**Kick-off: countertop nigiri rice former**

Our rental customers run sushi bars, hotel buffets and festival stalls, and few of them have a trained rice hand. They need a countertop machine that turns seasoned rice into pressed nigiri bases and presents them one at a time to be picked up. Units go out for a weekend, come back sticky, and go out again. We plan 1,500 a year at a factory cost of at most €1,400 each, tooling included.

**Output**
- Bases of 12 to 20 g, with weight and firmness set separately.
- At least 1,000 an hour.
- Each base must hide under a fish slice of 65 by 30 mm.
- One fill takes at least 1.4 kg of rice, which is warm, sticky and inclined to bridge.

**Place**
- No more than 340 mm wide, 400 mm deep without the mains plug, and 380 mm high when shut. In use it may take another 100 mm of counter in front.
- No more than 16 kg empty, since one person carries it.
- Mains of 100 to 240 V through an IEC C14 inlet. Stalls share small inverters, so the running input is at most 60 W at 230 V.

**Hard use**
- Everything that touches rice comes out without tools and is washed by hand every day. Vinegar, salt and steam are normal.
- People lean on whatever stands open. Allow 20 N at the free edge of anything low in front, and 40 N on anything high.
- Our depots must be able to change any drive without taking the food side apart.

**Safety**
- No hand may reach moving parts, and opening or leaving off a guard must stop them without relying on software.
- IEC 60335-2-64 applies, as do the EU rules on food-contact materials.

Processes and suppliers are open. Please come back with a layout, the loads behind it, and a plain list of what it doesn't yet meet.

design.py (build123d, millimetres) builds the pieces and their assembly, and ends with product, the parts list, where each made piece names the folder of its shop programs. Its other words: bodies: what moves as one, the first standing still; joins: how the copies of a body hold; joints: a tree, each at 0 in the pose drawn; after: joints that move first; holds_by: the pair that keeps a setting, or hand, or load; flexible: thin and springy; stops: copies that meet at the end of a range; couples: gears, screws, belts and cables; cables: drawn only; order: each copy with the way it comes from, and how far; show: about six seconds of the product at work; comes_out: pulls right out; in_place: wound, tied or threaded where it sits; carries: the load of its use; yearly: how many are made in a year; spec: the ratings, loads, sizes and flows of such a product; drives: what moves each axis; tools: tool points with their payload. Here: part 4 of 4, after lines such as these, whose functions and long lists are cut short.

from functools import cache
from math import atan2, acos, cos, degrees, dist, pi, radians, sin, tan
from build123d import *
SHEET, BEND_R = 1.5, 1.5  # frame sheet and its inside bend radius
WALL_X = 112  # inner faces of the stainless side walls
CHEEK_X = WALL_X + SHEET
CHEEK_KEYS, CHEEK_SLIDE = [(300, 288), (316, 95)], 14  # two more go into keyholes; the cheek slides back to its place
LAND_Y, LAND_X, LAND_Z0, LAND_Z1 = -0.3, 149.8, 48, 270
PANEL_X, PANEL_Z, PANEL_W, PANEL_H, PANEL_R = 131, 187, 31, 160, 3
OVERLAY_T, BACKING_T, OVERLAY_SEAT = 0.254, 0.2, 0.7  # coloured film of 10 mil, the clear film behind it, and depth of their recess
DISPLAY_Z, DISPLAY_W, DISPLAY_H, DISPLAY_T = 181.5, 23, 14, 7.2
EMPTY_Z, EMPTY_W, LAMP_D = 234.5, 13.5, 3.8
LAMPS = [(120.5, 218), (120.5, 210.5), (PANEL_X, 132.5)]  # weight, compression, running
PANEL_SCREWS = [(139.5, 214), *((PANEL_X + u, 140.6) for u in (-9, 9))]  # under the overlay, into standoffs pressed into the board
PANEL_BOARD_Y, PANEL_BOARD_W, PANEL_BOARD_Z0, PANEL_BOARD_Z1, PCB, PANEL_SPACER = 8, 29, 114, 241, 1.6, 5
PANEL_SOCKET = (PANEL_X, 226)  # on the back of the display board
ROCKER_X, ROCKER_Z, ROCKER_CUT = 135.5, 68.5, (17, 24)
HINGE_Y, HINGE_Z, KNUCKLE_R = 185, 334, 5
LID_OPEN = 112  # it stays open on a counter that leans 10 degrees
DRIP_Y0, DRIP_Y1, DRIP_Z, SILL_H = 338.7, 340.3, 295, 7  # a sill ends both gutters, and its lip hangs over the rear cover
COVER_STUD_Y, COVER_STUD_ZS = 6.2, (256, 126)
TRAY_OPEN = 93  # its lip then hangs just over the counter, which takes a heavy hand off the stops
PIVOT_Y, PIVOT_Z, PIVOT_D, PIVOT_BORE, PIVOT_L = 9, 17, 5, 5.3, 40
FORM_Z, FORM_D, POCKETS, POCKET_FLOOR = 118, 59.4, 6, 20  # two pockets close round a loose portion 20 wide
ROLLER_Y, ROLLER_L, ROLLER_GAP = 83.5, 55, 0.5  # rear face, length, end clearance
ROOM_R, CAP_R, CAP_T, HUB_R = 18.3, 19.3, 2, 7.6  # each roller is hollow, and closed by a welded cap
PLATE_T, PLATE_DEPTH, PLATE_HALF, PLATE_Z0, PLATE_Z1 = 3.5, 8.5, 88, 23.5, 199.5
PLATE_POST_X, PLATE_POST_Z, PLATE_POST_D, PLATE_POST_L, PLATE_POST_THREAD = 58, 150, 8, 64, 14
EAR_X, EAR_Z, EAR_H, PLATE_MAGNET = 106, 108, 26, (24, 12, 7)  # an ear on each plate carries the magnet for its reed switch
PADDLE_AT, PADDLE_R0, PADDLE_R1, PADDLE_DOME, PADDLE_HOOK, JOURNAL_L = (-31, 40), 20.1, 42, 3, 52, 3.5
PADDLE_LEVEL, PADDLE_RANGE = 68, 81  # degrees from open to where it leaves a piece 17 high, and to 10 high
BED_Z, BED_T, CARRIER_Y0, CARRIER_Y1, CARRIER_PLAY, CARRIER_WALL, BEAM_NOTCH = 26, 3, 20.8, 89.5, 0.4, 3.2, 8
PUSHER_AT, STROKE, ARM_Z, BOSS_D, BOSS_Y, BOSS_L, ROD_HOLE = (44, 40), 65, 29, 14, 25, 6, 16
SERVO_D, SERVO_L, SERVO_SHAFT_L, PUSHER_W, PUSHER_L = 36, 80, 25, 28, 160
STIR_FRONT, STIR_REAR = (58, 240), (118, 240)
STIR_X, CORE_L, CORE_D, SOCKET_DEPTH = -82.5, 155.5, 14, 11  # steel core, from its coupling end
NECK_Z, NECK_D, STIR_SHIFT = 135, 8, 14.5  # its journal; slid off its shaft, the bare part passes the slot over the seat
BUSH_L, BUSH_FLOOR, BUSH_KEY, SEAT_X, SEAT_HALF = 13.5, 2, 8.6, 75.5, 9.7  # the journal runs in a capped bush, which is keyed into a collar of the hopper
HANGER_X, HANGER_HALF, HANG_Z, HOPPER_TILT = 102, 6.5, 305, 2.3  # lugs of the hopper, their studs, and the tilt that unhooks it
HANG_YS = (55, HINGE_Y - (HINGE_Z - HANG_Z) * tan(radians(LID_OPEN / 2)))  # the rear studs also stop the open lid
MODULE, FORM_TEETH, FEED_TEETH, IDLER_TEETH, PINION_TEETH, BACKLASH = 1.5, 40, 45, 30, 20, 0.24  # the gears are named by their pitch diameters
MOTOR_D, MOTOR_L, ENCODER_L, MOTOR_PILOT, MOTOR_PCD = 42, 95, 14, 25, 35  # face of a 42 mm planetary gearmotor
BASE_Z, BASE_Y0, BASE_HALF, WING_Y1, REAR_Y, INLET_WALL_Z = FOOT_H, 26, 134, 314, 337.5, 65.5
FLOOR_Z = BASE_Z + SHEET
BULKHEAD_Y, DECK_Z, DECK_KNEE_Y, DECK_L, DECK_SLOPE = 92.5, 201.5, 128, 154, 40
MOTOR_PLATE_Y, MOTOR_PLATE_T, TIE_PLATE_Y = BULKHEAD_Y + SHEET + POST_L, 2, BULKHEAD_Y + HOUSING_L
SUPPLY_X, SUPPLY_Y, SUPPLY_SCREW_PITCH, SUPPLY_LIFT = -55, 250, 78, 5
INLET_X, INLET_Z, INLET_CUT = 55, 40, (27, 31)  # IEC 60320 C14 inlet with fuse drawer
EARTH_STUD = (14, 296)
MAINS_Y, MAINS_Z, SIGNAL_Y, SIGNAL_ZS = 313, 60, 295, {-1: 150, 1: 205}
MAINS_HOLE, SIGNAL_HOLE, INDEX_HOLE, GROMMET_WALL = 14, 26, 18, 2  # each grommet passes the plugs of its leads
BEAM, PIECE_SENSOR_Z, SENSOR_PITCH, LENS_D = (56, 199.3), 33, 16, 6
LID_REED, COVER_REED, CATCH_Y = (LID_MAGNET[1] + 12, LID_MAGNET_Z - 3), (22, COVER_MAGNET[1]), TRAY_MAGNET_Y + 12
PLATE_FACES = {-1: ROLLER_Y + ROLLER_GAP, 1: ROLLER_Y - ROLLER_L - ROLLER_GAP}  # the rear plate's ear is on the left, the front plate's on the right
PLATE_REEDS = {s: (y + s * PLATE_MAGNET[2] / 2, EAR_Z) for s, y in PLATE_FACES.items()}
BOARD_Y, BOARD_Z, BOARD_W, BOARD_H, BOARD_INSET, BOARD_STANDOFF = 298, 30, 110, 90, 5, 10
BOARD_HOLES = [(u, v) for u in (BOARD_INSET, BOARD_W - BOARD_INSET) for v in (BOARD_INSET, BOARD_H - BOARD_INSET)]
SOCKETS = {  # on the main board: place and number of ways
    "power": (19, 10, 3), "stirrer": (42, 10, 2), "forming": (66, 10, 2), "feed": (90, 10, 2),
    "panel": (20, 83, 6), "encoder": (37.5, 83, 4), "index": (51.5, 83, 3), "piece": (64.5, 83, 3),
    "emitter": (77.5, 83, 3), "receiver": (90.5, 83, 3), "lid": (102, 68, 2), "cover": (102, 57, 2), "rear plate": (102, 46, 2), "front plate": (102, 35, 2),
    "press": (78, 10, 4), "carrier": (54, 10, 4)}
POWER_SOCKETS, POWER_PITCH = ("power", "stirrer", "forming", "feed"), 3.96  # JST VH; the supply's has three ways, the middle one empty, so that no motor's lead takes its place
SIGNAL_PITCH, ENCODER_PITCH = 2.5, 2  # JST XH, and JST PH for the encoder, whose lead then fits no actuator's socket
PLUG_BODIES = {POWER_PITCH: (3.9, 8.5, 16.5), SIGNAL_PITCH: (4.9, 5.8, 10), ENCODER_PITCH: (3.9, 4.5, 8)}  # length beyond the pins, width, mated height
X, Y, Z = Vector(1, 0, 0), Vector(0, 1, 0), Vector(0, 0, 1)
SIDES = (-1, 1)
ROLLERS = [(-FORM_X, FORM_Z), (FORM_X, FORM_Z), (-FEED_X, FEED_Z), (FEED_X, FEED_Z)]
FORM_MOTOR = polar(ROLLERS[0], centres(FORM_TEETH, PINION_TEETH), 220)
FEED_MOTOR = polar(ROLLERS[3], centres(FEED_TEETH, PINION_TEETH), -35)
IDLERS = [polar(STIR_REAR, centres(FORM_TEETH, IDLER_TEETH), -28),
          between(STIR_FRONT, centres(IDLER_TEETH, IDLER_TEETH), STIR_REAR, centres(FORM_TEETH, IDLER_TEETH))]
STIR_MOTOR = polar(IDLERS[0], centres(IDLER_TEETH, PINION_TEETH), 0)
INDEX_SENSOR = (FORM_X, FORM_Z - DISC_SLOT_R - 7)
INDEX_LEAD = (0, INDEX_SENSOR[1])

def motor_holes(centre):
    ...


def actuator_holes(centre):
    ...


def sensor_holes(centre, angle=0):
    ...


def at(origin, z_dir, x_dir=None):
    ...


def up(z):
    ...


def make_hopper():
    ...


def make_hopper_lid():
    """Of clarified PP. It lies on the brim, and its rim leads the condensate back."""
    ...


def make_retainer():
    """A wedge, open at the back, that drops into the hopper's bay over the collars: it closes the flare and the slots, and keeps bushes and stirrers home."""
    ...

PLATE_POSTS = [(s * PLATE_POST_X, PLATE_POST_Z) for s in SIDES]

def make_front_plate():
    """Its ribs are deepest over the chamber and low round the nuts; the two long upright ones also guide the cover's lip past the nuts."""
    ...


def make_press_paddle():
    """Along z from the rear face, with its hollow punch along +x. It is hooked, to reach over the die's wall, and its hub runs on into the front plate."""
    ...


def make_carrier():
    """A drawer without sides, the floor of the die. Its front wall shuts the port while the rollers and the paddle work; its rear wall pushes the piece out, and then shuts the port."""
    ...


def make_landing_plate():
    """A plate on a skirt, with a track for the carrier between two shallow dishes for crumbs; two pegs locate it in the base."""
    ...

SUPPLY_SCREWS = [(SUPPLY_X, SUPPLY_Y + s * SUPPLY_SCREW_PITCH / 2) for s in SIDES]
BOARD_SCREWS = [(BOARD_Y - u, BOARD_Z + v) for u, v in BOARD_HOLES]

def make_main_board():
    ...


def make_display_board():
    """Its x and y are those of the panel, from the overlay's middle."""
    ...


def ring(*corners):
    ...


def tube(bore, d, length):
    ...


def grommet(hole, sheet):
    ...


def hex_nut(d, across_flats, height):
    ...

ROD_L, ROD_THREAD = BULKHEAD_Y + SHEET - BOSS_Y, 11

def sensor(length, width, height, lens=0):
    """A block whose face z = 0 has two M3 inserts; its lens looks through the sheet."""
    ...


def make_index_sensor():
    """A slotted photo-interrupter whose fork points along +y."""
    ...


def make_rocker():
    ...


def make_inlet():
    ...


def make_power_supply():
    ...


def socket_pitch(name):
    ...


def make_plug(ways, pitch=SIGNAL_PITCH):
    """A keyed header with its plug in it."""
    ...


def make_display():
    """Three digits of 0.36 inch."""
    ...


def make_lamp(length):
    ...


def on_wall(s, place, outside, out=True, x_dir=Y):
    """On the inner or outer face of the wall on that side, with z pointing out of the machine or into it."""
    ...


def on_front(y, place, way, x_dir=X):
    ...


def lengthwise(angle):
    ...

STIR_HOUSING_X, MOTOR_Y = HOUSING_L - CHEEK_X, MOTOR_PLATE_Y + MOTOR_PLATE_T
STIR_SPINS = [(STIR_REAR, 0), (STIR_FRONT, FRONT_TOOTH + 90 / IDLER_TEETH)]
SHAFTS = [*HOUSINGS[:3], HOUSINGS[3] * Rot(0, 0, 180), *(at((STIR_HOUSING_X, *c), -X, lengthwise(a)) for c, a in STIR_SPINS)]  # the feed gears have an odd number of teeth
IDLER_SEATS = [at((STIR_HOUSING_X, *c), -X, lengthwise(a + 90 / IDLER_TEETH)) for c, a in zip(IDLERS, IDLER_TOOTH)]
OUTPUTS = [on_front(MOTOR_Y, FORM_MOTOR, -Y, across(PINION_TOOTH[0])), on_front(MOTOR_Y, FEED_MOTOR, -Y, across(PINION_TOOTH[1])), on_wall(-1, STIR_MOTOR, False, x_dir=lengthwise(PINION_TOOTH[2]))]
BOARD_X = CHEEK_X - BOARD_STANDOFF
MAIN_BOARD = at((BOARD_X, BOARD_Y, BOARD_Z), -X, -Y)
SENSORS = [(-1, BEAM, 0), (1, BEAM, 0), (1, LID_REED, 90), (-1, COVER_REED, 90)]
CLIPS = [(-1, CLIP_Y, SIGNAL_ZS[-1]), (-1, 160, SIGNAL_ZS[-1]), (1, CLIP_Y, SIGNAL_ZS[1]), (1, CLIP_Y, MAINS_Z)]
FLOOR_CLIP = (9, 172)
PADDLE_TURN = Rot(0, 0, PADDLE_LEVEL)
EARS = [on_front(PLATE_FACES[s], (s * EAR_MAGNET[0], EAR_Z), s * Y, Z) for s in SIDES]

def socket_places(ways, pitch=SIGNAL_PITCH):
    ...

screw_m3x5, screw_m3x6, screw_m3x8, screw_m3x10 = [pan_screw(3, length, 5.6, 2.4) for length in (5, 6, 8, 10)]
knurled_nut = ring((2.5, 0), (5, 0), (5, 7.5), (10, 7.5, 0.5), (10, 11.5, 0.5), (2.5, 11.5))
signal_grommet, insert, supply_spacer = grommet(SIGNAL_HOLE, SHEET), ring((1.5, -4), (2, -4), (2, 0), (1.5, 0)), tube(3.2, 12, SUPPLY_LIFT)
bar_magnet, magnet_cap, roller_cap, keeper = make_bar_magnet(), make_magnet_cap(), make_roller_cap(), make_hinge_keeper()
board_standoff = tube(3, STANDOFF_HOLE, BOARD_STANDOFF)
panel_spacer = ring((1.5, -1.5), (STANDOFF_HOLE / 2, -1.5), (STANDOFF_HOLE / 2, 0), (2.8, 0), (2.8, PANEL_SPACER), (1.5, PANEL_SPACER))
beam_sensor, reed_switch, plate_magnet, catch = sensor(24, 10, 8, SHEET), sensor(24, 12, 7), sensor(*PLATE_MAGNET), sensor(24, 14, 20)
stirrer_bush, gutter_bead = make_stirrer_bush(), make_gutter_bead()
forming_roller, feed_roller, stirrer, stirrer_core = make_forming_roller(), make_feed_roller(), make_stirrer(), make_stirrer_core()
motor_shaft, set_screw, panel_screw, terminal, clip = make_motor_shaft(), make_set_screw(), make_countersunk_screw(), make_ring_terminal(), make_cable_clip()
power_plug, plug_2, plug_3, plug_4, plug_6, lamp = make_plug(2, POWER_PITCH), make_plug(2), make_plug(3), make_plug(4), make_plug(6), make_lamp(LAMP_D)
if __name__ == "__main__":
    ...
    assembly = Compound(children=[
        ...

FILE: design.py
        *[on_front(ROLLER_Y, c, -Y) * up(ROLLER_L - CAP_T) * roller_cap for c in ROLLERS],  # Roller cap
        on_front(ROLLER_Y, PADDLE_AT, -Y) * PADDLE_TURN * make_press_paddle(),  # Press paddle-1
        on_front(PLATE_FACES[1], (0, 0), -Y) * make_front_plate(),  # Front roller plate-1
        *[place * plate_magnet for place in EARS],  # Plate magnet
        *[place * at((*p, -PLATE_T), -Z) * screw_m3x8 for place in EARS for p in sensor_holes((0, 0))],  # Magnet screw
        *[on_front(PLATE_FACES[1] - PLATE_T, p, -Y) * knurled_nut for p in PLATE_POSTS],  # Knurled nut
        Location() * make_carrier(),  # Carrier-1
        on_front(BOSS_Y - BOSS_L, PUSHER_AT, -Y) * knurled_nut,  # Knurled nut-3
        up(FLOOR_Z) * make_landing_plate(),  # Landing plate-1
        Location() * make_hopper(),  # Hopper-1
        *[at((STIR_X, *c), X, lengthwise(a)) * stirrer for c, a in STIR_SPINS],  # Stirrer
        *[at((STIR_X, *c), X, lengthwise(a)) * stirrer_core for c, a in STIR_SPINS],  # Stirrer core
        *[at((SEAT_X - BUSH_L, *c), X, Y) * stirrer_bush for c, _ in STIR_SPINS],  # Stirrer bush
        Location() * make_retainer(),  # Stirrer retainer-1
        Location() * make_hopper_lid(),  # Hopper lid-1

        on_wall(-1, BEAM, True) * beam_sensor,  # Rice sensor emitter-1
        on_wall(1, BEAM, True) * beam_sensor,  # Rice sensor receiver-1
        *[on_wall(s, p, True, x_dir=lengthwise(a)) * reed_switch for s, p, a in SENSORS[2:]],  # Reed switch
        *[on_wall(s, p, False, False) * screw_m3x6 for s, c, a in SENSORS for p in sensor_holes(c, a)],  # Sensor screw
        on_front(BULKHEAD_Y + SHEET, (0, PIECE_SENSOR_Z), Y) * sensor(24, 12, 12, SHEET),  # Piece sensor-1
        *[on_front(BULKHEAD_Y, p, -Y) * screw_m3x6 for p in sensor_holes((0, PIECE_SENSOR_Z))],  # Sensor screw
        on_front(MOTOR_PLATE_Y, INDEX_SENSOR, -Y) * make_index_sensor(),  # Index sensor-1
        *[on_front(MOTOR_Y, p, Y) * screw_m3x6 for p in sensor_holes(INDEX_SENSOR)],  # Sensor screw
        *[on_wall(s, PLATE_REEDS[s], True, x_dir=Z) * reed_switch for s in SIDES],  # Reed switch
        *[on_wall(s, p, False, False) * screw_m3x6 for s in SIDES for p in sensor_holes(PLATE_REEDS[s], 90)],  # Sensor screw
        Pos(SUPPLY_X, SUPPLY_Y, FLOOR_Z + SUPPLY_LIFT) * make_power_supply(),  # Power supply-1
        *[Pos(*p, FLOOR_Z) * supply_spacer for p in SUPPLY_SCREWS],  # Supply spacer
        *[at((*p, BASE_Z), -Z) * screw_m3x10 for p in SUPPLY_SCREWS],  # Supply screw
        on_front(REAR_Y, (INLET_X, INLET_Z), Y, -X) * make_inlet(),  # Mains inlet-1
        Pos(*EARTH_STUD, BASE_Z) * ring((0, 0), (2, 0), (2, 11.5), (1.55, 12), (0, 12)),  # Earth stud-1
        *[at((*EARTH_STUD, FLOOR_Z + 0.8 * k), Z, way) * terminal for k, way in enumerate((X, Y))],  # Earth terminal
        Pos(*EARTH_STUD, FLOOR_Z + 1.6) * tube(4.3, 8, 0.5),  # Earth washer-1
        Pos(*EARTH_STUD, FLOOR_Z + 2.1) * hex_nut(4, 7, 3.2),  # Earth nut-1
        MAIN_BOARD * make_main_board(),  # Main board-1
        *[on_wall(1, p, True, False) * board_standoff for p in BOARD_SCREWS],  # Board standoff
        *[MAIN_BOARD * Pos(*p, PCB) * screw_m3x6 for p in BOARD_HOLES],  # Board screw
        socket_places(3, POWER_PITCH)[0] * make_plug(3, POWER_PITCH),  # Supply connector-1
        *[place * power_plug for place in socket_places(2, POWER_PITCH)],  # Power connector
        *[place * plug_2 for place in socket_places(2)],  # Interlock connector
        *[place * plug_3 for place in socket_places(3)],  # Sensor connector
        socket_places(4, ENCODER_PITCH)[0] * make_plug(4, ENCODER_PITCH),  # Encoder connector-1
        *[place * plug_4 for place in socket_places(4)],  # Actuator connector
        socket_places(6)[0] * plug_6,  # Panel connector-1
        on_front(PANEL_BOARD_Y + PCB, PANEL_SOCKET, Y) * plug_6,  # Panel connector-2
        on_front(PANEL_BOARD_Y + PCB, (PANEL_X, PANEL_Z), -Y) * make_display_board(),  # Display board-1
        *[on_front(PANEL_BOARD_Y, p, -Y) * panel_spacer for p in PANEL_SCREWS],  # Panel spacer
        *[on_front(LAND_Y + OVERLAY_SEAT, p, -Y) * panel_screw for p in PANEL_SCREWS],  # Panel screw
        on_front(PANEL_BOARD_Y, (PANEL_X, DISPLAY_Z), -Y) * make_display(),  # Display-1
        *[on_front(PANEL_BOARD_Y, p, -Y) * lamp for p in LAMPS],  # Lamp
        on_front(PANEL_BOARD_Y, (PANEL_X, EMPTY_Z), -Y) * make_lamp(EMPTY_W),  # Empty lamp-1
        on_front(LAND_Y + 0.3, (ROCKER_X, ROCKER_Z), -Y) * make_rocker(),  # Rocker switch-1
        *[on_wall(s, (SIGNAL_Y, SIGNAL_ZS[s]), True, False) * signal_grommet for s in SIDES],  # Grommet
        on_wall(1, (MAINS_Y, MAINS_Z), True, False) * grommet(MAINS_HOLE, SHEET),  # Mains grommet-1
        on_front(MOTOR_Y, INDEX_LEAD, -Y) * grommet(INDEX_HOLE, MOTOR_PLATE_T),  # Plate grommet-1
        *[on_wall(s, (y, z), True, x_dir=Z) * clip for s, y, z in CLIPS],  # Cable clip
        Pos(*FLOOR_CLIP, FLOOR_Z) * clip,  # Cable clip-5
    ])


# ---- The product
def copies(name, *numbers):
    return [f"{name}-{n}" for n in numbers]


def span(name, first, last):
    return copies(name, *range(first, last + 1))


def put(names, way=None, travel=20):
    step = {"put": [names] if isinstance(names, str) else names}
    return {**step, "from": list(way), "travel": travel} if way else step


def lead(names, *moves):
    return {"put": [names], "path": [list(m) for m in moves]}


def swung(step, centre, angle):
    return {**step, "turn": {"at": [0, *centre], "axis": [1, 0, 0], "angle": angle}}


def group(name, *steps):
    return {"group": name, "steps": list(steps)}


def made(name, material, finish, **more):
    return {name: {"folder": name.lower().replace(" ", "_"), "material": material, "finish": finish, **more}}


def unit(name, finish, grams, holes=(), d=3, depth=6, **more):
    threads = [{"male": False, "d": d, "pitch": {3: 0.5, 4: 0.7, 5: 0.8}[d], "from": [*p, 0], "to": [*p, depth]} for p in holes]
    return {"bought": name, "finish": finish, "grams": grams, **({"threads": threads} if threads else {}), **more}


def gearmotor(name, ratio, watts, more=""):
    title = f"DC gear motor 42 mm, 24 V {watts} W, {ratio}:1{more}"
    return {f"{name} gearmotor": unit(title, "zinc steel", 560, motor_holes((0, 0)), 4, -8), f"{name} motor shaft": unit(title, "steel", 12)}


def actuator(case, output, title, grams, output_grams, **more):
    return {case: unit(title, "aluminium", grams, actuator_holes((0, 0)), 3, -6), output: unit(title, "stainless steel", output_grams, **more)}


def cable(d, finish, *corners):
    """A fixed cable through those corners, bent at 3.3 diameters."""
    points = [Vector(c) for c in corners]
    ways = [(b - a).normalized() for a, b in zip(points, points[1:])]
    through = [(points[0], ways[0])]
    for corner, before, after in zip(points[1:], ways, ways[1:]):
        back = 3.3 * d * tan(radians(before.get_angle(after)) / 2)
        through += [(corner - before * back, before), (corner + after * back, after)]
    through.append((points[-1], ways[-1]))
    return {"d": d, "finish": finish, "through": [["frame", [round(v, 2) for v in p], [round(v, 4) for v in w]] for p, w in through]}


def plug(name, x, beside=0):
    """The two points by which a cable leaves its plug on the main board."""
    u, v, _ = SOCKETS[name]
    return (BOARD_X - PCB - PLUG_BODIES[socket_pitch(name)][2], BOARD_Y - u + beside, BOARD_Z + v), (x, BOARD_Y - u + beside, BOARD_Z + v)


def terminal_top(k):
    """The supply's screw terminals: 0 live, 1 neutral, 2 earth, 4 minus, 6 plus."""
    return SUPPLY_X - 21 + 9.5 * k, SUPPLY_Y + 57, FLOOR_Z + SUPPLY_LIFT + 20


def mains_wire(finish, dy, dz, *inside):
    """From one of the rocker's four tabs, by a loop that lets the right cheek lie beside the machine, and through its grommet."""
    x, z, tab = CHEEK_X + 8 + dy, MAINS_Z + dz, (ROCKER_X + 2 * dy, ROCKER_Z + 3 * dz)
    return cable(2.4, finish, (tab[0], 24, tab[1]), (tab[0], 48, tab[1]), (x, 115, z + 80), (x, 140, z + 80), (x, 212, z), (x, 260, z), (x + 6, 288, z), (x + 6, MAINS_Y + dy, z), *inside)


def twin(*corners):
    """The two wires of a reed switch, side by side."""
    return [cable(1.3, finish, *[Vector(c) + Vector(s, s, s) * 0.5 for c in corners]) for s, finish in zip(SIDES, ("white plastic", "grey plastic"))]


def cartridge(k):
    way, across_pin = (Y if k <= 4 else -X), SHAFTS[k - 1].x_axis.direction
    spindle, case = (f"Roller shaft-{k}", f"Bearing housing-{k}") if k <= 4 else (f"Stirrer shaft-{k - 4}", f"Stirrer housing-{k - 4}")
    rings = [copies("Bearing inner ring", n) + copies("Bearing outer ring", n) for n in (2 * k - 1, 2 * k)]
    return [group(f"shaft {k}", put(spindle), put(rings[0], -way, 80), put(rings[1], way, 44)),
            group(f"cartridge {k}", put(case), put(f"@shaft {k}", way, 122), put(f"Circlip-{k}", way, 36), put(f"Shaft seal-{k}", -way, 68),
                  put(copies("Cross pin", 2 * k - 1, 2 * k), across_pin, 36))]


def clip_on(k):
    return put(f"E-clip-{k}", -(SHAFTS + IDLER_SEATS)[k - 1].x_axis.direction, 13)


def motor_on(k, name, way):
    return [put([f"{name} gearmotor-1", f"{name} motor shaft-1"], -way, 30), put(span("Motor screw", 4 * k - 3, 4 * k), way), put(f"Pinion-{k}", way, 35),
            put(f"Set screw-{k}", OUTPUTS[k - 1].x_axis.direction, 10)]

def wall_fittings(s):
    k, out = (s + 1) // 2, s * X
    return [put([*span("Foot nut", 2 * k + 1, 2 * k + 2), f"Cheek lock nut-{k + 1}"], Z, 5), put(span("Rear nut", 3 * k + 1, 3 * k + 3), -Y, 5),
            put(span("Stud", 5 * k + 1, 5 * k + 5), -out), put(span("Stud screw", 5 * k + 1, 5 * k + 5), out),
            put(f"Magnetic catch-{k + 1}", -out), put(span("Catch screw", 2 * k + 1, 2 * k + 2), out),
            put([("Rice sensor emitter-1", "Rice sensor receiver-1")[k], *copies("Reed switch", 2 - k, 3 + k)], out), put(copies("Sensor screw", *((1, 2, 7, 8, 13, 14), (3, 4, 5, 6, 15, 16))[k]), -out),
            put(f"Grommet-{k + 1}", out), put(span("Cable clip", 2 * k + 1, 2 * k + 2), out)]


def sealed_in(magnet, k, way):
    return [put(magnet, way), put(f"Magnet cap-{k}", way)]


def turning(k, *more):
    """All that turns with shaft k."""
    return [f"Roller shaft-{k}" if k <= 4 else f"Stirrer shaft-{k - 4}", *copies("Bearing inner ring", 2 * k - 1, 2 * k), *copies("Cross pin", 2 * k - 1, 2 * k), f"E-clip-{k}", *more]


def hinge(name, centre, axis, **more):
    point = [centre[0], BULKHEAD_Y, centre[1]] if axis.Y else [0, *centre]
    return {"name": name, "type": "hinge", "on": "frame", "moves": name, "at": point, "axis": list(axis), **more}


def geared(follows, drive, teeth, drive_teeth, *pair):
    return {"follows": follows, "drive": drive, "ratio": -drive_teeth / teeth, "between": list(pair)}


NAVY, STEEL, WHITE = "#1b2c52 plastic", "stainless steel", "white plastic"
CONNECTORS = span("Power connector", 1, 3) + span("Interlock connector", 1, 4) + span("Sensor connector", 1, 4) + span("Actuator connector", 1, 2) + ["Supply connector-1", "Encoder connector-1", "Panel connector-1"]
ROLLER_COPIES, HOUSING_COPIES = span("Forming roller", 1, 2) + span("Feed roller", 1, 2), span("Bearing housing", 1, 4) + span("Stirrer housing", 1, 2)
LID_OFF = 50  # half open and without its keepers, the lid lifts off its pins
PANEL_PARTS = ["Display-1", "Empty lamp-1", *span("Lamp", 1, 3)]
MOTOR_END_Y, LEFT_Z, RIGHT_Z, TAB_Y = MOTOR_Y + MOTOR_L, SIGNAL_ZS[-1], SIGNAL_ZS[1], REAR_Y - 27
COVER_TILT = 1.5  # tilted so far, the rear cover clears the inlet and drops out of the strip's lip

product = {
    "name": "Countertop nigiri rice former",
    "yearly": 1500,
    "pieces": {
        **made("Base", "stainless steel 304", STEEL), **made("Bulkhead", "stainless steel 304", STEEL), **made("Left wall", "stainless steel 304", STEEL),
        **made("Right wall", "stainless steel 304", STEEL), **made("Rear cover", "stainless steel 304", STEEL), **made("Motor plate", "stainless steel 304", STEEL),
        **made("Tie plate", "stainless steel 304", STEEL), **made("Index disc", "stainless steel 304", STEEL),
        **made("Left cheek", "ABS V0", NAVY), **made("Right cheek", "ABS V0", NAVY), **made("Top strip", "ABS V0", NAVY),
        **made("Lid", "ABS", NAVY), **made("Front cover", "ABS", NAVY), **made("Tray", "ABS", NAVY), **made("Magnet cap", "ABS", NAVY), **made("Hinge keeper", "stainless steel 304", STEEL),
        **made("Overlay", "PET", "#0b1f42 plastic", flexible=True), **made("Overlay backing", "PET", "clear", flexible=True),
        **made("Stud", "stainless steel 303", STEEL), **made("Tray pin", "stainless steel 303", STEEL), **made("Spacer post", "stainless steel 303", STEEL),
        **made("Plate post", "stainless steel 303", STEEL, threads=[{"male": True, "d": 5, "pitch": 0.8, "from": [0, 0, PLATE_POST_L + PLATE_POST_THREAD], "to": [0, 0, PLATE_POST_L + 2]}]),
        **made("Idler axle", "stainless steel 303", STEEL), **made("Roller shaft", "stainless steel 304", STEEL), **made("Stirrer shaft", "stainless steel 304", STEEL),
        **made("Bearing housing", "aluminium 6061-T6", "aluminium"), **made("Stirrer housing", "aluminium 6061-T6", "aluminium"), **made("Pinion", "stainless steel 303", STEEL),
        **made("Gear 60", "acetal (POM)", WHITE), **made("Gear 68", "acetal (POM)", WHITE), **made("Gear 45", "PA6", "#e8e0c8 plastic"),
        **made("Forming roller", "HDPE", WHITE), **made("Feed roller", "HDPE", WHITE), **made("Rear roller plate", "HDPE", WHITE), **made("Front roller plate", "copolyester", "clear"),
        **made("Landing plate", "HDPE", WHITE), **made("Hopper", "PP", "#ecebe4 plastic"), **made("Stirrer retainer", "PP", "#ecebe4 plastic"), **made("Stirrer", "acetal (POM)", WHITE),
        **made("Stirrer core", "stainless steel 304", STEEL), **made("Roller cap", "HDPE", WHITE), **made("Hopper lid", "PP", "clear"),
        **made("Stirrer bush", "acetal (POM)", WHITE), **made("Press paddle", "acetal (POM)", WHITE), **made("Carrier", "acetal (POM)", WHITE),
        **made("Main board", "FR4", "green"), **made("Display board", "FR4", "green"),
        **gearmotor("Forming", 150, 18), **gearmotor("Feed", 100, 15, ", with Hall encoder"), **gearmotor("Stirrer", 150, 15),
        **actuator("Press servo", "Press servo shaft", "geared servo actuator 36 mm, 24 V 12 W, 0.8 N m, 40 rpm, with driver, absolute encoder and RS-485, shaft sealed to IP67", 260, 23),
        **actuator("Carrier cylinder", "Carrier rod", "electric linear actuator 28 mm, 24 V 12 W, 20 N, stroke 65, non-rotating rod, with driver, absolute encoder and RS-485, rod sealed to IP67", 320, 120,
                   threads=[{"male": True, "d": 5, "pitch": 0.8, "from": [0, 0, ROD_L + BOSS_L + ROD_THREAD], "to": [0, 0, ROD_L + BOSS_L - 1]}]),
        "Bearing inner ring": {"bought": "BEARING 6000"}, "Bearing outer ring": {"bought": "BEARING 6000"},
        "Shaft seal": unit("food-grade lip seal DIN 3760 10x22x7", "#3a5ea8 rubber", 4, material="rubber FKM"),
        "Circlip": unit("internal circlip DIN 472 26x1.2", STEEL, 2, material="stainless spring steel 301", flexible=True),
        "E-clip": {"bought": "DIN6799 8", "flexible": True},
        "Cross pin": unit("grooved pin ISO 8740 4x26, stainless", STEEL, 2.5, material="stainless steel 303"),
        "Hinge pin": unit("light coiled spring pin ISO 8751 4x28, stainless", STEEL, 2, material="stainless spring steel 301"),
        **{name: {"bought": size, "finish": STEEL} for size, names in {
            "ISO7045 M3x6": ("Stud screw", "Pivot screw", "Catch screw", "Sensor screw", "Strip screw", "Board screw", "Actuator screw"), "ISO7045 M3x10": ("Supply screw",), "ISO7045 M3x8": ("Housing screw", "Magnet screw"), "ISO7045 M3x5": ("Axle screw",),
            "ISO7045 M4x6": ("Floor screw", "Wall screw", "Rear screw"), "ISO7045 M4x8": ("Motor screw",), "ISO7045 M4x10": ("Post screw", "Plate post screw", "Cheek lock screw"),
            "ISO7045 M4x12": ("Foot screw",), "TAPPING 2.2x6.5": ("Keeper screw",), "TAPPING 2.9x9.5": ("Disc screw",), "ISO10642 M3x10": ("Panel screw",), "ISO4026 M5x6": ("Set screw",),
            "ISO4032 M4": ("Earth nut",)}.items() for name in names},
        **{name: {"bought": size, "finish": STEEL, "material": "stainless steel 420"} for size, names in {  # the hardened type, made to clinch into stainless sheet
            "CLINCH M4": ("Foot nut", "Floor nut", "Wall nut", "Rear nut", "Cheek lock nut"), "STUD M4x12": ("Earth stud",), "STANDOFF M3x10": ("Board standoff",)}.items() for name in names},
        "Strip insert": {"bought": "INSERT M3x4"},
        "Knurled nut": unit("high knurled nut DIN 466 M5, stainless", STEEL, 13, [(0, 0)], 5, 11.5, material="stainless steel 303"),
        "Cheek screw": unit("wafer-head screw for plastics 4x14, stainless", STEEL, 2, threads=[{"male": True, "d": 4, "pitch": -1.8, "from": [0, 0, 0], "to": [0, 0, -14]}], material="stainless steel 304"),
        **{name: unit("NdFeB bar magnet 20x6x5, nickel-plated, magnetised along its length", STEEL, 4.5) for name in ("Interlock magnet", "Tray magnet")},
        "Lid magnet": unit("NdFeB bar magnet 20x6x5, black epoxy-coated, magnetised through its thickness", "black paint", 4.5),
        "Panel spacer": unit("broaching standoff M3x5 for circuit boards, with knurled shank, tapped through", STEEL, 0.8, threads=[{"male": False, "d": 3, "pitch": 0.5, "from": [0, 0, PANEL_SPACER], "to": [0, 0, -1.5]}], material="stainless steel 303"),
        "Supply spacer": unit("spacer 3.2x12x5", "aluminium", 1.4, material="aluminium 6061-T6"),
        "Sealant": unit("food-grade silicone sealant", "#d8d8d4 rubber", 10, material="silicone"),
        "Gutter bead": unit("food-grade MS-polymer sealant, black, which bonds to ABS", "black rubber", 1, material="rubber"),
        "Deck seal": unit("self-adhesive closed-cell silicone foam strip 10x4", "#d8d8d4 rubber", 3, material="foam"),
        "Foot": unit("screw-on rubber foot 20x15 with steel washer", "black rubber", 6, material="rubber"),
        "Magnetic catch": unit("sealed magnetic catch 6 N", "black plastic", 14, sensor_holes((0, 0))),
        "Rice sensor emitter": unit("through-beam photoelectric sensor, emitter, 24 V", "black plastic", 6, sensor_holes((0, 0))),
        "Rice sensor receiver": unit("through-beam photoelectric sensor, receiver, 24 V NPN", "black plastic", 6, sensor_holes((0, 0))),
        "Piece sensor": unit("reflective photoelectric sensor with background suppression, 90 mm, 24 V NPN", "black plastic", 9, sensor_holes((0, 0))),
        "Index sensor": unit("slotted photo-interrupter sensor, 24 V NPN", "black plastic", 4, sensor_holes((0, 0))),
        "Reed switch": unit("magnetic reed switch, normally open, 20 to 25 AT, 100 V 0.5 A", "black plastic", 5, sensor_holes((0, 0))),
        "Plate magnet": unit("actuating magnet for a reed switch, sealed in a food-grade housing", "black plastic", 7, sensor_holes((0, 0))),
        "Power supply": unit("enclosed power supply 100-240 V to 24 V 4.5 A 108 W", "aluminium", 340, [(0, s * SUPPLY_SCREW_PITCH / 2) for s in SIDES]),
        "Mains inlet": unit("snap-in IEC 60320 C14 inlet with fuse T2A, 250 V", "black plastic", 18, material="PA6"),
        "Rocker switch": unit("snap-in rocker switch, two poles, 250 V 10 A", "black plastic", 9, material="PA6"),
        "Earth terminal": unit("crimp ring terminal M4", "tin", 1, material="copper"),
        "Supply connector": unit("JST VH connector, 3 ways, 10 A", WHITE, 3), "Power connector": unit("JST VH connector, 2 ways, 10 A", WHITE, 2), "Interlock connector": unit("JST XH connector, 2 ways", WHITE, 0.5),
        "Sensor connector": unit("JST XH connector, 3 ways", WHITE, 0.6), "Actuator connector": unit("JST XH connector, 4 ways, 3 A", WHITE, 0.8), "Encoder connector": unit("JST PH connector, 4 ways, 2 A", WHITE, 0.5),
        "Panel connector": unit("JST XH connector, 6 ways", WHITE, 1),
        "Display": unit("seven-segment LED display, 3 digits, 0.36 inch, red", "#c8324a plastic", 3),
        "Lamp": unit("LED 3 mm blue on spacer, 20 mA", "#86b4ff plastic", 0.2), "Empty lamp": unit("LED light bar blue, 20 mA", "#86b4ff plastic", 0.5),
        **{name: unit(f"rubber grommet {hole - 2 * GROMMET_WALL} for a hole of {hole} in {sheet} mm", "black rubber", grams, material="rubber")
           for name, hole, sheet, grams in (("Grommet", SIGNAL_HOLE, SHEET, 2), ("Mains grommet", MAINS_HOLE, SHEET, 1), ("Plate grommet", INDEX_HOLE, MOTOR_PLATE_T, 1))},
        "Earth washer": unit("serrated lock washer DIN 6798 A4.3", STEEL, 0.2, material="stainless spring steel 301"),
        "Cable clip": unit("self-adhesive cable clip", WHITE, 1, material="PA6"),
    },
    "bodies": {
        "frame": ["Base-1"],
        "lid": ["Lid-1", "Lid magnet-1", "Magnet cap-1", *span("Hinge keeper", 1, 2), *span("Keeper screw", 1, 2)],
        "tray": ["Tray-1", *span("Tray magnet", 1, 2), *span("Magnet cap", 3, 4)], "cover": ["Front cover-1", "Interlock magnet-1", "Magnet cap-2"],
        "forming": turning(1, "Gear 60-1", "Forming roller-1", "Roller cap-1"),
        "forming right": turning(2, "Gear 60-2", "Forming roller-2", "Roller cap-2", "Index disc-1", *span("Disc screw", 1, 2)),
        "feed left": turning(3, "Gear 68-1", "Feed roller-1", "Roller cap-3"), "feed": turning(4, "Gear 68-2", "Feed roller-2", "Roller cap-4"),
        "stirrer": turning(5, "Gear 60-3", "Stirrer-1", "Stirrer core-1"), "front stirrer": turning(6, "Gear 45-1", "Stirrer-2", "Stirrer core-2"),
        "first idler": ["Gear 45-2"], "second idler": ["Gear 45-3"],
        "press": ["Press servo shaft-1", "Press paddle-1"], "carrier": ["Carrier rod-1", "Carrier-1", "Knurled nut-3"],
        **{f"{name.lower()} motor": [f"{name} motor shaft-1", f"Pinion-{k}", f"Set screw-{k}"] for k, name in enumerate(("Forming", "Feed", "Stirrer"), 1)},
    },
    # The screws of housings, axles, posts, motors and pinions take medium threadlocker, which is not listed
    "joins": [
        *([f"Foot nut-{n}", "Left wall-1" if n <= 2 else "Right wall-1", "press"] for n in range(1, 5)),
        *([f"Rear nut-{n}", "Left wall-1" if n <= 3 else "Right wall-1", "press"] for n in range(1, 7)),
        *([copy, wall, how] for k, wall in enumerate(("Left wall-1", "Right wall-1"), 1) for copy, how in ((f"Cheek lock nut-{k}", "press"), (f"Gutter bead-{k}", "glue"))),
        *([c, "Top strip-1", "glue"] for c in span("Gutter bead", 1, 2)),
        *([nut, "Bulkhead-1", "press"] for nut in span("Floor nut", 1, 2) + span("Wall nut", 1, 8)),
        *([c, "Right wall-1", "press"] for c in span("Board standoff", 1, 4)),
        ["Earth stud-1", "Base-1", "press"], *([c, "Top strip-1", "press"] for c in span("Hinge pin", 1, 2) + span("Strip insert", 1, 4)),
        *([f"Magnet cap-{k}", c, "weld"] for k, c in enumerate(("Lid-1", "Front cover-1", "Tray-1", "Tray-1"), 1)),
        *([f"Roller cap-{k}", c, "weld"] for k, c in enumerate(ROLLER_COPIES, 1)), *([f"Stirrer-{k}", f"Stirrer core-{k}", "overmould"] for k in (1, 2)),
        *(["Sealant-1", c, "glue"] for c in ("Bulkhead-1", "Base-1", "Left wall-1", "Right wall-1")), ["Deck seal-1", "Bulkhead-1", "glue"],
        *([c, turning(k)[0], "press"] for k in range(1, 7) for c in turning(k)[1:5]), *([f"E-clip-{k}", turning(k)[0], "snap"] for k in range(1, 7)),
        *([f"E-clip-{k + 6}", f"Idler axle-{k}", "snap"] for k in (1, 2)),
        *([f"Shaft seal-{k}", c, "press"] for k, c in enumerate(HOUSING_COPIES, 1)), *([f"Circlip-{k}", c, "snap"] for k, c in enumerate(HOUSING_COPIES, 1)),
        ["Landing plate-1", "Base-1", "rests"], *(["Hopper-1", c, "rests"] for c in copies("Stud", 3, 4, 8, 9)), ["Stirrer retainer-1", "Hopper-1", "rests"], ["Hopper lid-1", "Hopper-1", "rests"],
        ["Overlay-1", "Overlay backing-1", "glue"], ["Overlay backing-1", "Right cheek-1", "glue"], ["Rocker switch-1", "Right cheek-1", "snap"], ["Mains inlet-1", "Base-1", "snap"],
        *([c, "Main board-1", "solder"] for c in CONNECTORS), *([c, "Display board-1", "solder"] for c in PANEL_PARTS + ["Panel connector-2"]),
        *([c, "Display board-1", "press"] for c in span("Panel spacer", 1, 3)),
        ["Grommet-1", "Left wall-1", "snap"], ["Grommet-2", "Right wall-1", "snap"], ["Mains grommet-1", "Right wall-1", "snap"],
        *([f"Cable clip-{k}", "Left wall-1" if c[0] < 0 else "Right wall-1", "glue"] for k, c in enumerate(CLIPS, 1)), ["Cable clip-5", "Base-1", "glue"],
        ["Plate grommet-1", "Motor plate-1", "snap"],
    ],
    "joints": [
        hinge("lid", (HINGE_Y, HINGE_Z), -X, range=[0, LID_OPEN]),
        hinge("tray", (PIVOT_Y, PIVOT_Z), X, range=[0, TRAY_OPEN], holds_by=["Tray magnet-1", "Magnetic catch-1"]),  # both magnets hold it; it can be snapped off its pins
        {"name": "cover", "type": "slide", "on": "frame", "moves": "cover", "at": [0, COVER_STUD_Y, COVER_STUD_ZS[0]], "axis": [0, 0, 1], "range": [0, 165], "comes_out": True, "holds_by": "hand", "after": {"lid": LID_OPEN}},
        hinge("forming", ROLLERS[0], Y), hinge("forming right", ROLLERS[1], Y), hinge("forming motor", FORM_MOTOR, Y),
        hinge("feed", ROLLERS[3], -Y), hinge("feed left", ROLLERS[2], -Y), hinge("feed motor", FEED_MOTOR, -Y),
        hinge("stirrer", STIR_REAR, -X), hinge("front stirrer", STIR_FRONT, -X), hinge("first idler", IDLERS[0], -X), hinge("second idler", IDLERS[1], -X), hinge("stirrer motor", STIR_MOTOR, -X),
        hinge("press", PADDLE_AT, Y, range=[0, PADDLE_RANGE]),
        {"name": "carrier", "type": "slide", "on": "frame", "moves": "carrier", "at": [PUSHER_AT[0], BULKHEAD_Y, PUSHER_AT[1]], "axis": [0, -1, 0], "range": [0, STROKE], "after": {"tray": TRAY_OPEN}},
    ],
    "stops": [
        {"joint": joint, "at": end, "between": [moving, stop]} for joint, end, moving, stops in (
            ("lid", 0, "Lid-1", copies("Stud", 3, 8)), ("lid", LID_OPEN, "Lid-1", copies("Stud", 4, 9)), ("cover", 0, "Front cover-1", copies("Stud", 1, 6)),
            ("tray", 0, "Tray-1", copies("Magnetic catch", 1, 2)), ("tray", TRAY_OPEN, "Tray-1", copies("Stud", 5, 10)),
            *(("carrier", end, "Carrier rod-1", ["Carrier cylinder-1"]) for end in (0, STROKE))) for stop in stops
    ],
    "couples": [
        geared("forming right", "forming", FORM_TEETH, FORM_TEETH, "Gear 60-2", "Gear 60-1"), geared("forming motor", "forming", PINION_TEETH, FORM_TEETH, "Pinion-1", "Gear 60-1"),
        geared("feed left", "feed", FEED_TEETH, FEED_TEETH, "Gear 68-1", "Gear 68-2"), geared("feed motor", "feed", PINION_TEETH, FEED_TEETH, "Pinion-2", "Gear 68-2"),
        geared("first idler", "stirrer", IDLER_TEETH, FORM_TEETH, "Gear 45-2", "Gear 60-3"), geared("stirrer motor", "first idler", PINION_TEETH, IDLER_TEETH, "Pinion-3", "Gear 45-2"),
        geared("second idler", "stirrer", IDLER_TEETH, FORM_TEETH, "Gear 45-3", "Gear 60-3"), geared("front stirrer", "second idler", IDLER_TEETH, IDLER_TEETH, "Gear 45-1", "Gear 45-3"),
    ],
    # Each driver's current limit, 0.6 A, sets the peak torque, so that a jam stalls the motor and spares the teeth. Speeds are those of a 4500 rpm motor.
    "drives": [
        {"joint": "forming", "by": ["Forming gearmotor-1", "Forming motor shaft-1"], "rated": 3, "peak": 4.2, "speed": 90, "brake": False},
        {"joint": "feed", "by": ["Feed gearmotor-1", "Feed motor shaft-1"], "rated": 2, "peak": 3.4, "speed": 120, "brake": False},
        {"joint": "stirrer", "by": ["Stirrer gearmotor-1", "Stirrer motor shaft-1"], "rated": 3, "peak": 4.2, "speed": 90, "brake": False},
        {"joint": "press", "by": ["Press servo-1", "Press servo shaft-1"], "rated": 0.8, "peak": 1.2, "speed": 240, "brake": False},
        {"joint": "carrier", "by": ["Carrier cylinder-1", "Carrier rod-1"], "rated": 10, "peak": 20, "speed": 250, "brake": False},
    ],
    "tools": [{"on": "Forming roller-1", "at": [0, ROLLER_Y - ROLLER_L / 2, FORM_Z], "payload_kg": 0.02}, {"on": "Carrier-1", "at": [0, ROLLER_Y - ROLLER_L / 2, BED_Z], "payload_kg": 0.02}],
    # Mains, 100-240 V 0.8 A: fused inlet, two-pole rocker, supply. Earth: inlet, stud on the base, supply.
    # 24 V 4.5 A from the supply to the main board's "power" socket, fused at 3 A. 5 V 0.5 A from its converter feeds controller, encoder and display board.
    # Motor rail, 24 V: through relay K1, whose coil is in series with the reed switches of lid, cover and both roller plates; the controller drops it too, at the start/stop key.
    # Its capacitor charges through 4.7 ohm, 5 A at most, and the controller reads the rail back and won't start on a welded contact.
    # Forming, feed and stirrer motor: DRV8870 bridges U2, U3, U4, 0.6 A peak each, by two-core cables to the sockets of their names.
    # A stall shows in the feed's and stirrer's current, and at the index.
    # Press and carrier actuator: their own drivers on the motor rail, 0.5 A peak each, one at a time; four cores each, for supply and the RS-485 bus of U6.
    # The weight setting is the feed's angle for a portion. The compression setting is the density: with the weight it gives the height to which the paddle presses.
    # Feed encoder (four cores), index, piece and rice sensors (three cores, 24 V, NPN): inputs of the controller U1. Panel: six cores.
    # With the carrier home, the piece sensor sees its front wall, and only then do rollers and paddle move. With the carrier out it sees the piece, until that is taken.
    # Live and neutral sag below the inlet's tabs, and rise from the grommet toward the supply, so that no drip follows them to a terminal.
    "cables": [
        mains_wire("brown plastic", -2, -2, (95, MAINS_Y - 2, MAINS_Z - 2), (90, 304, 22), (68, 290, 22), (INLET_X + 7, 298, INLET_Z - 4), (INLET_X + 7, TAB_Y, INLET_Z - 4)),
        mains_wire("blue plastic", 2, -2, (88, MAINS_Y + 2, MAINS_Z - 2), (80, 308, 32), (74, 280, 24), (INLET_X - 7, 280, 24), (INLET_X - 7, 298, INLET_Z - 4), (INLET_X - 7, TAB_Y, INLET_Z - 4)),
        mains_wire("brown plastic", -2, 2, (95, MAINS_Y - 2, MAINS_Z + 2), (70, MAINS_Y + 3, 74), (terminal_top(0)[0], MAINS_Y + 7, 66), (*terminal_top(0)[:2], 56), terminal_top(0)),
        mains_wire("blue plastic", 2, 2, (95, MAINS_Y + 2, MAINS_Z + 2), (70, MAINS_Y + 10, 69), (terminal_top(1)[0], MAINS_Y + 12, 61), (*terminal_top(1)[:2], 54), terminal_top(1)),
        cable(2.4, "#9bb820 plastic", (INLET_X, TAB_Y, INLET_Z + 8), (INLET_X, EARTH_STUD[1], INLET_Z + 8), (INLET_X, EARTH_STUD[1], FLOOR_Z + 2.75), (EARTH_STUD[0] + 18, EARTH_STUD[1], FLOOR_Z + 2.75)),
        cable(2.4, "#9bb820 plastic", (EARTH_STUD[0], EARTH_STUD[1] + 18, FLOOR_Z + 3.55), (EARTH_STUD[0], 328, FLOOR_Z + 3.55), (terminal_top(2)[0], 328, 51), (*terminal_top(2)[:2], 51), terminal_top(2)),
        cable(2.2, "red plastic", *plug("power", 72, POWER_PITCH), (55, 274, 54), (10, 280, 61), (*terminal_top(6)[:2], 61), terminal_top(6)),
        cable(2.2, "black plastic", *plug("power", 76, -POWER_PITCH), (57, 268, 52), (8, 275, 64), (*terminal_top(4)[:2], 64), terminal_top(4)),
        cable(4, "black rubber", *plug("forming", 70), (62, 232, 66), (0, 245, 78), (-20, 304, FORM_MOTOR[1]), (FORM_MOTOR[0], 304, FORM_MOTOR[1]), (FORM_MOTOR[0], MOTOR_END_Y, FORM_MOTOR[1])),
        cable(4, "black rubber", *plug("feed", 68), (68, 208, 70), (48, 290, 90), (44, 318, FEED_MOTOR[1] + 9), (FEED_MOTOR[0], 318, FEED_MOTOR[1] + 9), (FEED_MOTOR[0], MOTOR_END_Y + ENCODER_L, FEED_MOTOR[1] + 9)),
        cable(4, "black rubber", *plug("stirrer", 70), (60, 256, 72), (20, 262, 110), (20, 262, 165), (14, *STIR_MOTOR), (MOTOR_L - WALL_X, *STIR_MOTOR)),
        cable(3.5, "black rubber", *plug("press", 76), (60, 220, 21), (22, 220, 21), (4, 200, PADDLE_AT[1]), (4, 166, PADDLE_AT[1]), (PADDLE_AT[0] + SERVO_D / 2, 166, PADDLE_AT[1])),
        cable(3.5, "black rubber", *plug("carrier", 78), (74, 232, 27), (74, 165, 30), (PUSHER_AT[0] + PUSHER_W / 2, 165, 30)),
        cable(3, "grey plastic", *plug("encoder", 76), (76, 272, 121), (FEED_MOTOR[0] + 6, 314, 121), (FEED_MOTOR[0] + 6, 314, FEED_MOTOR[1] - 4), (FEED_MOTOR[0] + 6, MOTOR_END_Y + ENCODER_L, FEED_MOTOR[1] - 4)),
        cable(2.5, "grey plastic", *plug("index", 56), (INDEX_LEAD[0], 225, INDEX_LEAD[1]), (INDEX_LEAD[0], MOTOR_PLATE_Y - 8, INDEX_LEAD[1]), (INDEX_SENSOR[0] - 12, MOTOR_PLATE_Y - 8, INDEX_LEAD[1])),
        cable(2.5, "grey plastic", *plug("piece", 70), (46, 226, 92), (22, 214, 60), (FLOOR_CLIP[0] + 4, 200, 23), (FLOOR_CLIP[0] + 4, 150, 23), (0, 128, PIECE_SENSOR_Z), (0, BULKHEAD_Y + SHEET + 12, PIECE_SENSOR_Z)),
        cable(2.5, "grey plastic", *plug("emitter", 14), (-20, SIGNAL_Y - 3, LEFT_Z + 2), (-127, SIGNAL_Y - 3, LEFT_Z + 2), (-127, 272, LEFT_Z + 2), (-121, 252, LEFT_Z + 2), (-121, 145, LEFT_Z + 2),
              (-CHEEK_X - 4, 100, BEAM[1]), (-CHEEK_X - 4, BEAM[0] + 12, BEAM[1])),
        *twin(*plug("cover", 52), (40, 202, 104), (-4, 215, 104), (-28, SIGNAL_Y + 3, LEFT_Z - 2), (-127, SIGNAL_Y + 3, LEFT_Z - 2), (-127, 272, LEFT_Z - 2), (-121, 252, LEFT_Z - 2), (-121, 90, LEFT_Z - 2),
              (-CHEEK_X - 3.5, 50, COVER_REED[1]), (-CHEEK_X - 3.5, COVER_REED[0] + 6, COVER_REED[1])),
        *twin(*plug("rear plate", 78), (66, 201, 83), (40, 201, 97), (-4, 212, 98), (-32, SIGNAL_Y - 2, LEFT_Z - 6), (-127, SIGNAL_Y - 2, LEFT_Z - 6), (-127, 272, LEFT_Z - 6), (-121, 252, LEFT_Z - 6), (-121, 110, LEFT_Z - 6),
              (-CHEEK_X - 3.5, PLATE_REEDS[-1][0], EAR_Z + 26), (-CHEEK_X - 3.5, PLATE_REEDS[-1][0], EAR_Z + 12)),
        cable(2.5, "grey plastic", *plug("receiver", 44), (44, 215, RIGHT_Z + 1), (80, SIGNAL_Y - 6, RIGHT_Z + 1), (126, SIGNAL_Y - 6, RIGHT_Z + 1), (126, 270, RIGHT_Z + 1), (117.5, 252, RIGHT_Z + 1), (117.5, 110, RIGHT_Z + 1),
              (CHEEK_X + 4, 90, BEAM[1]), (CHEEK_X + 4, BEAM[0] + 12, BEAM[1])),
        *twin(*plug("lid", 62), (36, 200, 122), (36, 215, RIGHT_Z + 6), (74, SIGNAL_Y, RIGHT_Z + 6), (128, SIGNAL_Y, RIGHT_Z + 6), (128, 272, RIGHT_Z + 5), (121, 252, RIGHT_Z + 5), (121, 215, RIGHT_Z + 5),
              (CHEEK_X + 3.5, 140, LID_REED[1] - 8), (CHEEK_X + 3.5, LID_REED[0] + 6, LID_REED[1] - 8)),
        *twin(*plug("front plate", 80), (76, 201, 72), (76, 201, 98), (30, 204, 122), (30, 215, RIGHT_Z - 6), (80, SIGNAL_Y - 4, RIGHT_Z - 6), (124, SIGNAL_Y - 4, RIGHT_Z - 6), (124, 270, RIGHT_Z - 6), (117, 252, RIGHT_Z - 6),
              (117, 130, RIGHT_Z - 6), (CHEEK_X + 3.5, 60, EAR_Z), (CHEEK_X + 3.5, PLATE_REEDS[1][0] + 6, EAR_Z)),
        cable(4.5, "black rubber", *plug("panel", 42), (42, 278, RIGHT_Z - 4), (76, SIGNAL_Y + 3, RIGHT_Z - 4), (132, SIGNAL_Y + 3, RIGHT_Z - 4), (132, 272, RIGHT_Z - 4), (123, 252, RIGHT_Z - 4), (123, 208, RIGHT_Z - 4),
              (PANEL_SOCKET[0], 165, 280), (PANEL_SOCKET[0], 110, 280), (PANEL_SOCKET[0], 60, PANEL_SOCKET[1]), (PANEL_SOCKET[0], PANEL_BOARD_Y + PCB + 10, PANEL_SOCKET[1])),
    ],
    "order": [
        *(step for k in range(1, 7) for step in cartridge(k)),
        group("motors", put("Motor plate-1"), put("Plate grommet-1", Y), *motor_on(1, "Forming", -Y), *motor_on(2, "Feed", -Y)),
        group("drive", put("Bulkhead-1"), put(span("Floor nut", 1, 2), Z, 5), put(span("Wall nut", 1, 4), X, 5), put(span("Wall nut", 5, 8), -X, 5),
              put(span("Plate post", 1, 2), -Y), put(span("Plate post screw", 1, 2), Y), put("Piece sensor-1", Y), put(span("Sensor screw", 9, 10), -Y),
              *(put(f"@cartridge {k}", Y, 65) for k in range(1, 5)), put(span("Housing screw", 1, 12), -Y),
              put(span("Spacer post", 1, 4), Y), put(span("Post screw", 1, 4), -Y), put("Tie plate-1", Y, 45), put(span("Housing screw", 19, 30), Y, 35),
              put("Gear 68-1", Y, 35), clip_on(3), put("Gear 68-2", Y, 35), clip_on(4), put("Gear 60-1", Y, 35), clip_on(1), put("Gear 60-2", Y, 35), clip_on(2),
              put("Index disc-1", Y), put(span("Disc screw", 1, 2), Y),
              put("@motors", Y, 40), put(span("Post screw", 5, 8), Y), put("Index sensor-1", -Z, 50), put(span("Sensor screw", 11, 12), Y),
              put(["Press servo-1", "Press servo shaft-1"], Y, 130), put(["Carrier cylinder-1", "Carrier rod-1"], Y, 195), put(span("Actuator screw", 1, 8), -Y)),
        group("left side", put("Left wall-1"), *wall_fittings(-1), put(span("Idler axle", 1, 2), -X), put(span("Axle screw", 1, 6), X),
              put("@cartridge 5", X, 35), put("@cartridge 6", X, 35), put(span("Housing screw", 13, 18), -X), *motor_on(3, "Stirrer", -X),
              put("Gear 60-3", -X, 35), clip_on(5), put("Gear 45-1", -X, 35), clip_on(6), put("Gear 45-2", -X, 35), clip_on(7), put("Gear 45-3", -X, 35), clip_on(8)),
        group("main board", put("Main board-1"), put(CONNECTORS, -X)),
        group("right side", put("Right wall-1"), put(span("Board standoff", 1, 4), X), *wall_fittings(1), put("Mains grommet-1", X), put("@main board", -X), put(span("Board screw", 1, 4), -X)),
        group("display board", put("Display board-1"), put(span("Panel spacer", 1, 3), -Y), put(PANEL_PARTS, -Y), put("Panel connector-2", Y)),
        group("left cheek", put("Left cheek-1"), put(span("Cheek screw", 1, 4), X)),
        group("right cheek", put("Right cheek-1"), put(span("Cheek screw", 5, 8), -X), lead("@display board", Y * 5, -X * 40), put(span("Panel screw", 1, 3), -Y),
              put("Overlay backing-1", -Y), put("Overlay-1", -Y), put("Rocker switch-1", -Y, 30)),
        group("tray", put("Tray-1"), *sealed_in("Tray magnet-1", 3, Y), *sealed_in("Tray magnet-2", 4, Y), put("Tray pin-1", -X, 45), put("Tray pin-2", X, 45)),
        group("cover", put("Front cover-1"), *sealed_in("Interlock magnet-1", 2, Y)),
        group("lid", put("Lid-1"), *sealed_in("Lid magnet-1", 1, -Z)),
        group("top", put("Top strip-1"), put(span("Strip insert", 1, 2), -X), put(span("Strip insert", 3, 4), X), put("Hinge pin-1", -X, 55), put("Hinge pin-2", X, 55),
              swung(lead("@lid", lengthwise(90 - LID_OFF) * 11, lengthwise(180 - LID_OFF) * 70), (HINGE_Y, HINGE_Z), -LID_OFF), put(span("Hinge keeper", 1, 2), -Z, 35), put(span("Keeper screw", 1, 2), -Z, 35)),
        *(group(f"roller {k}", put(c), put(f"Roller cap-{k}", -Y)) for k, c in enumerate(ROLLER_COPIES, 1)),
        *(group(f"stirrer {k}", put(f"Stirrer core-{k}"), put(f"Stirrer-{k}", X, 145), put(f"Stirrer bush-{k}", X)) for k in (1, 2)),  # the sleeve is moulded on
        *(group(f"{name.lower()} plate", put(f"{name} roller plate-1"), put(f"Plate magnet-{k}", s * Y), put(span("Magnet screw", 2 * k - 1, 2 * k), -s * Y)) for k, s, name in ((1, -1, "Rear"), (2, 1, "Front"))),
        put("Base-1"), put("Earth stud-1", -Z), put("Earth terminal-1", Z), put("Earth terminal-2", Z), put("Earth washer-1", Z), put("Earth nut-1", Z), put("Mains inlet-1", Y, 35), put("Cable clip-5", Z),
        put(span("Supply spacer", 1, 2), Z), put("Power supply-1", Z, 60), put(span("Supply screw", 1, 2), -Z), put("@drive", Z, 60), put(span("Floor screw", 1, 2), -Z),
        put("@left side", -X, 130), put(span("Wall screw", 1, 4), -X), put("@right side", X, 65), put(span("Wall screw", 5, 8), X),
        {"put": ["Sealant-1"], "in_place": "poured"}, put("Deck seal-1", Z, 45),
        lead("Landing plate-1", Z * 3, -Y * 100), put("@rear plate", -Y, 100), *(put(f"@roller {k}", -Y, 90) for k in range(1, 5)),
        put("Press paddle-1", -Y, 90), put("@front plate", -Y, 45), put(span("Knurled nut", 1, 2), -Y, 30), put("Carrier-1", -Y, 95), put("Knurled nut-3", -Y, 30),
        put("@tray", -Y, 30), put("Pivot screw-1", -X), put("Pivot screw-2", X),
        swung(lead("Hopper-1", -Y * 200), (HANG_YS[0], HANG_Z), HOPPER_TILT), *(lead(f"@stirrer {k}", X * STIR_SHIFT, Z * 130) for k in (1, 2)), put("Stirrer retainer-1", Z, 105), put("Hopper lid-1", Z, 25),
        put("@cover", Z, 245), put("@top", Z, 65), put(span("Strip screw", 1, 2), -X), put(span("Strip screw", 3, 4), X), {"put": span("Gutter bead", 1, 2), "in_place": "poured"},
        lead("@left cheek", -Y * CHEEK_SLIDE, -X * 45), lead("@right cheek", -Y * CHEEK_SLIDE, X * 45), put(span("Cheek lock screw", 1, 2), -Z), put(span("Foot", 1, 4), -Z), put(span("Foot screw", 1, 4), -Z, 30),
        swung(lead("Rear cover-1", lengthwise(COVER_TILT - 90) * 9, Y * 20), (REAR_Y, DRIP_Z + 1), COVER_TILT), put(span("Rear screw", 1, 6), Y),
    ],
    "show": [
        {"move": {"tray": TRAY_OPEN}, "seconds": 0.5},
        {"move": {"stirrer": 60, "feed": 50, "forming": 60}, "seconds": 0.7, "steady": True},
        {"move": {"press": PADDLE_LEVEL}, "seconds": 0.35}, {"move": {"press": 0}, "seconds": 0.35}, {"move": {"carrier": STROKE}, "seconds": 0.4},
        {"move": {"lid": LID_OPEN}, "seconds": 0.6}, {"move": {"cover": 165, "carrier": 0}, "seconds": 0.6},
        {"move": {"stirrer": 240, "feed": 200, "forming": 240}, "seconds": 2, "steady": True},
        {"move": {"press": PADDLE_LEVEL}, "seconds": 0.35}, {"move": {"press": 0}, "seconds": 0.35}, {"move": {"carrier": STROKE}, "seconds": 0.4},
    ],
    "carries": [{"on": ["Hopper-1"], "newtons": 16}],
    "spec": {"size": [301, 350, 339], "grams": 13000, "volts": 230, "watts": 60,
             "loads": [{"joint": "forming", "newton_metres": 3}, {"joint": "feed", "newton_metres": 2}, {"joint": "stirrer", "newton_metres": 3}, {"joint": "tray", "newton_metres": 2},
                       {"joint": "press", "newton_metres": 0.8}, {"joint": "carrier", "newtons": 10}]},
}
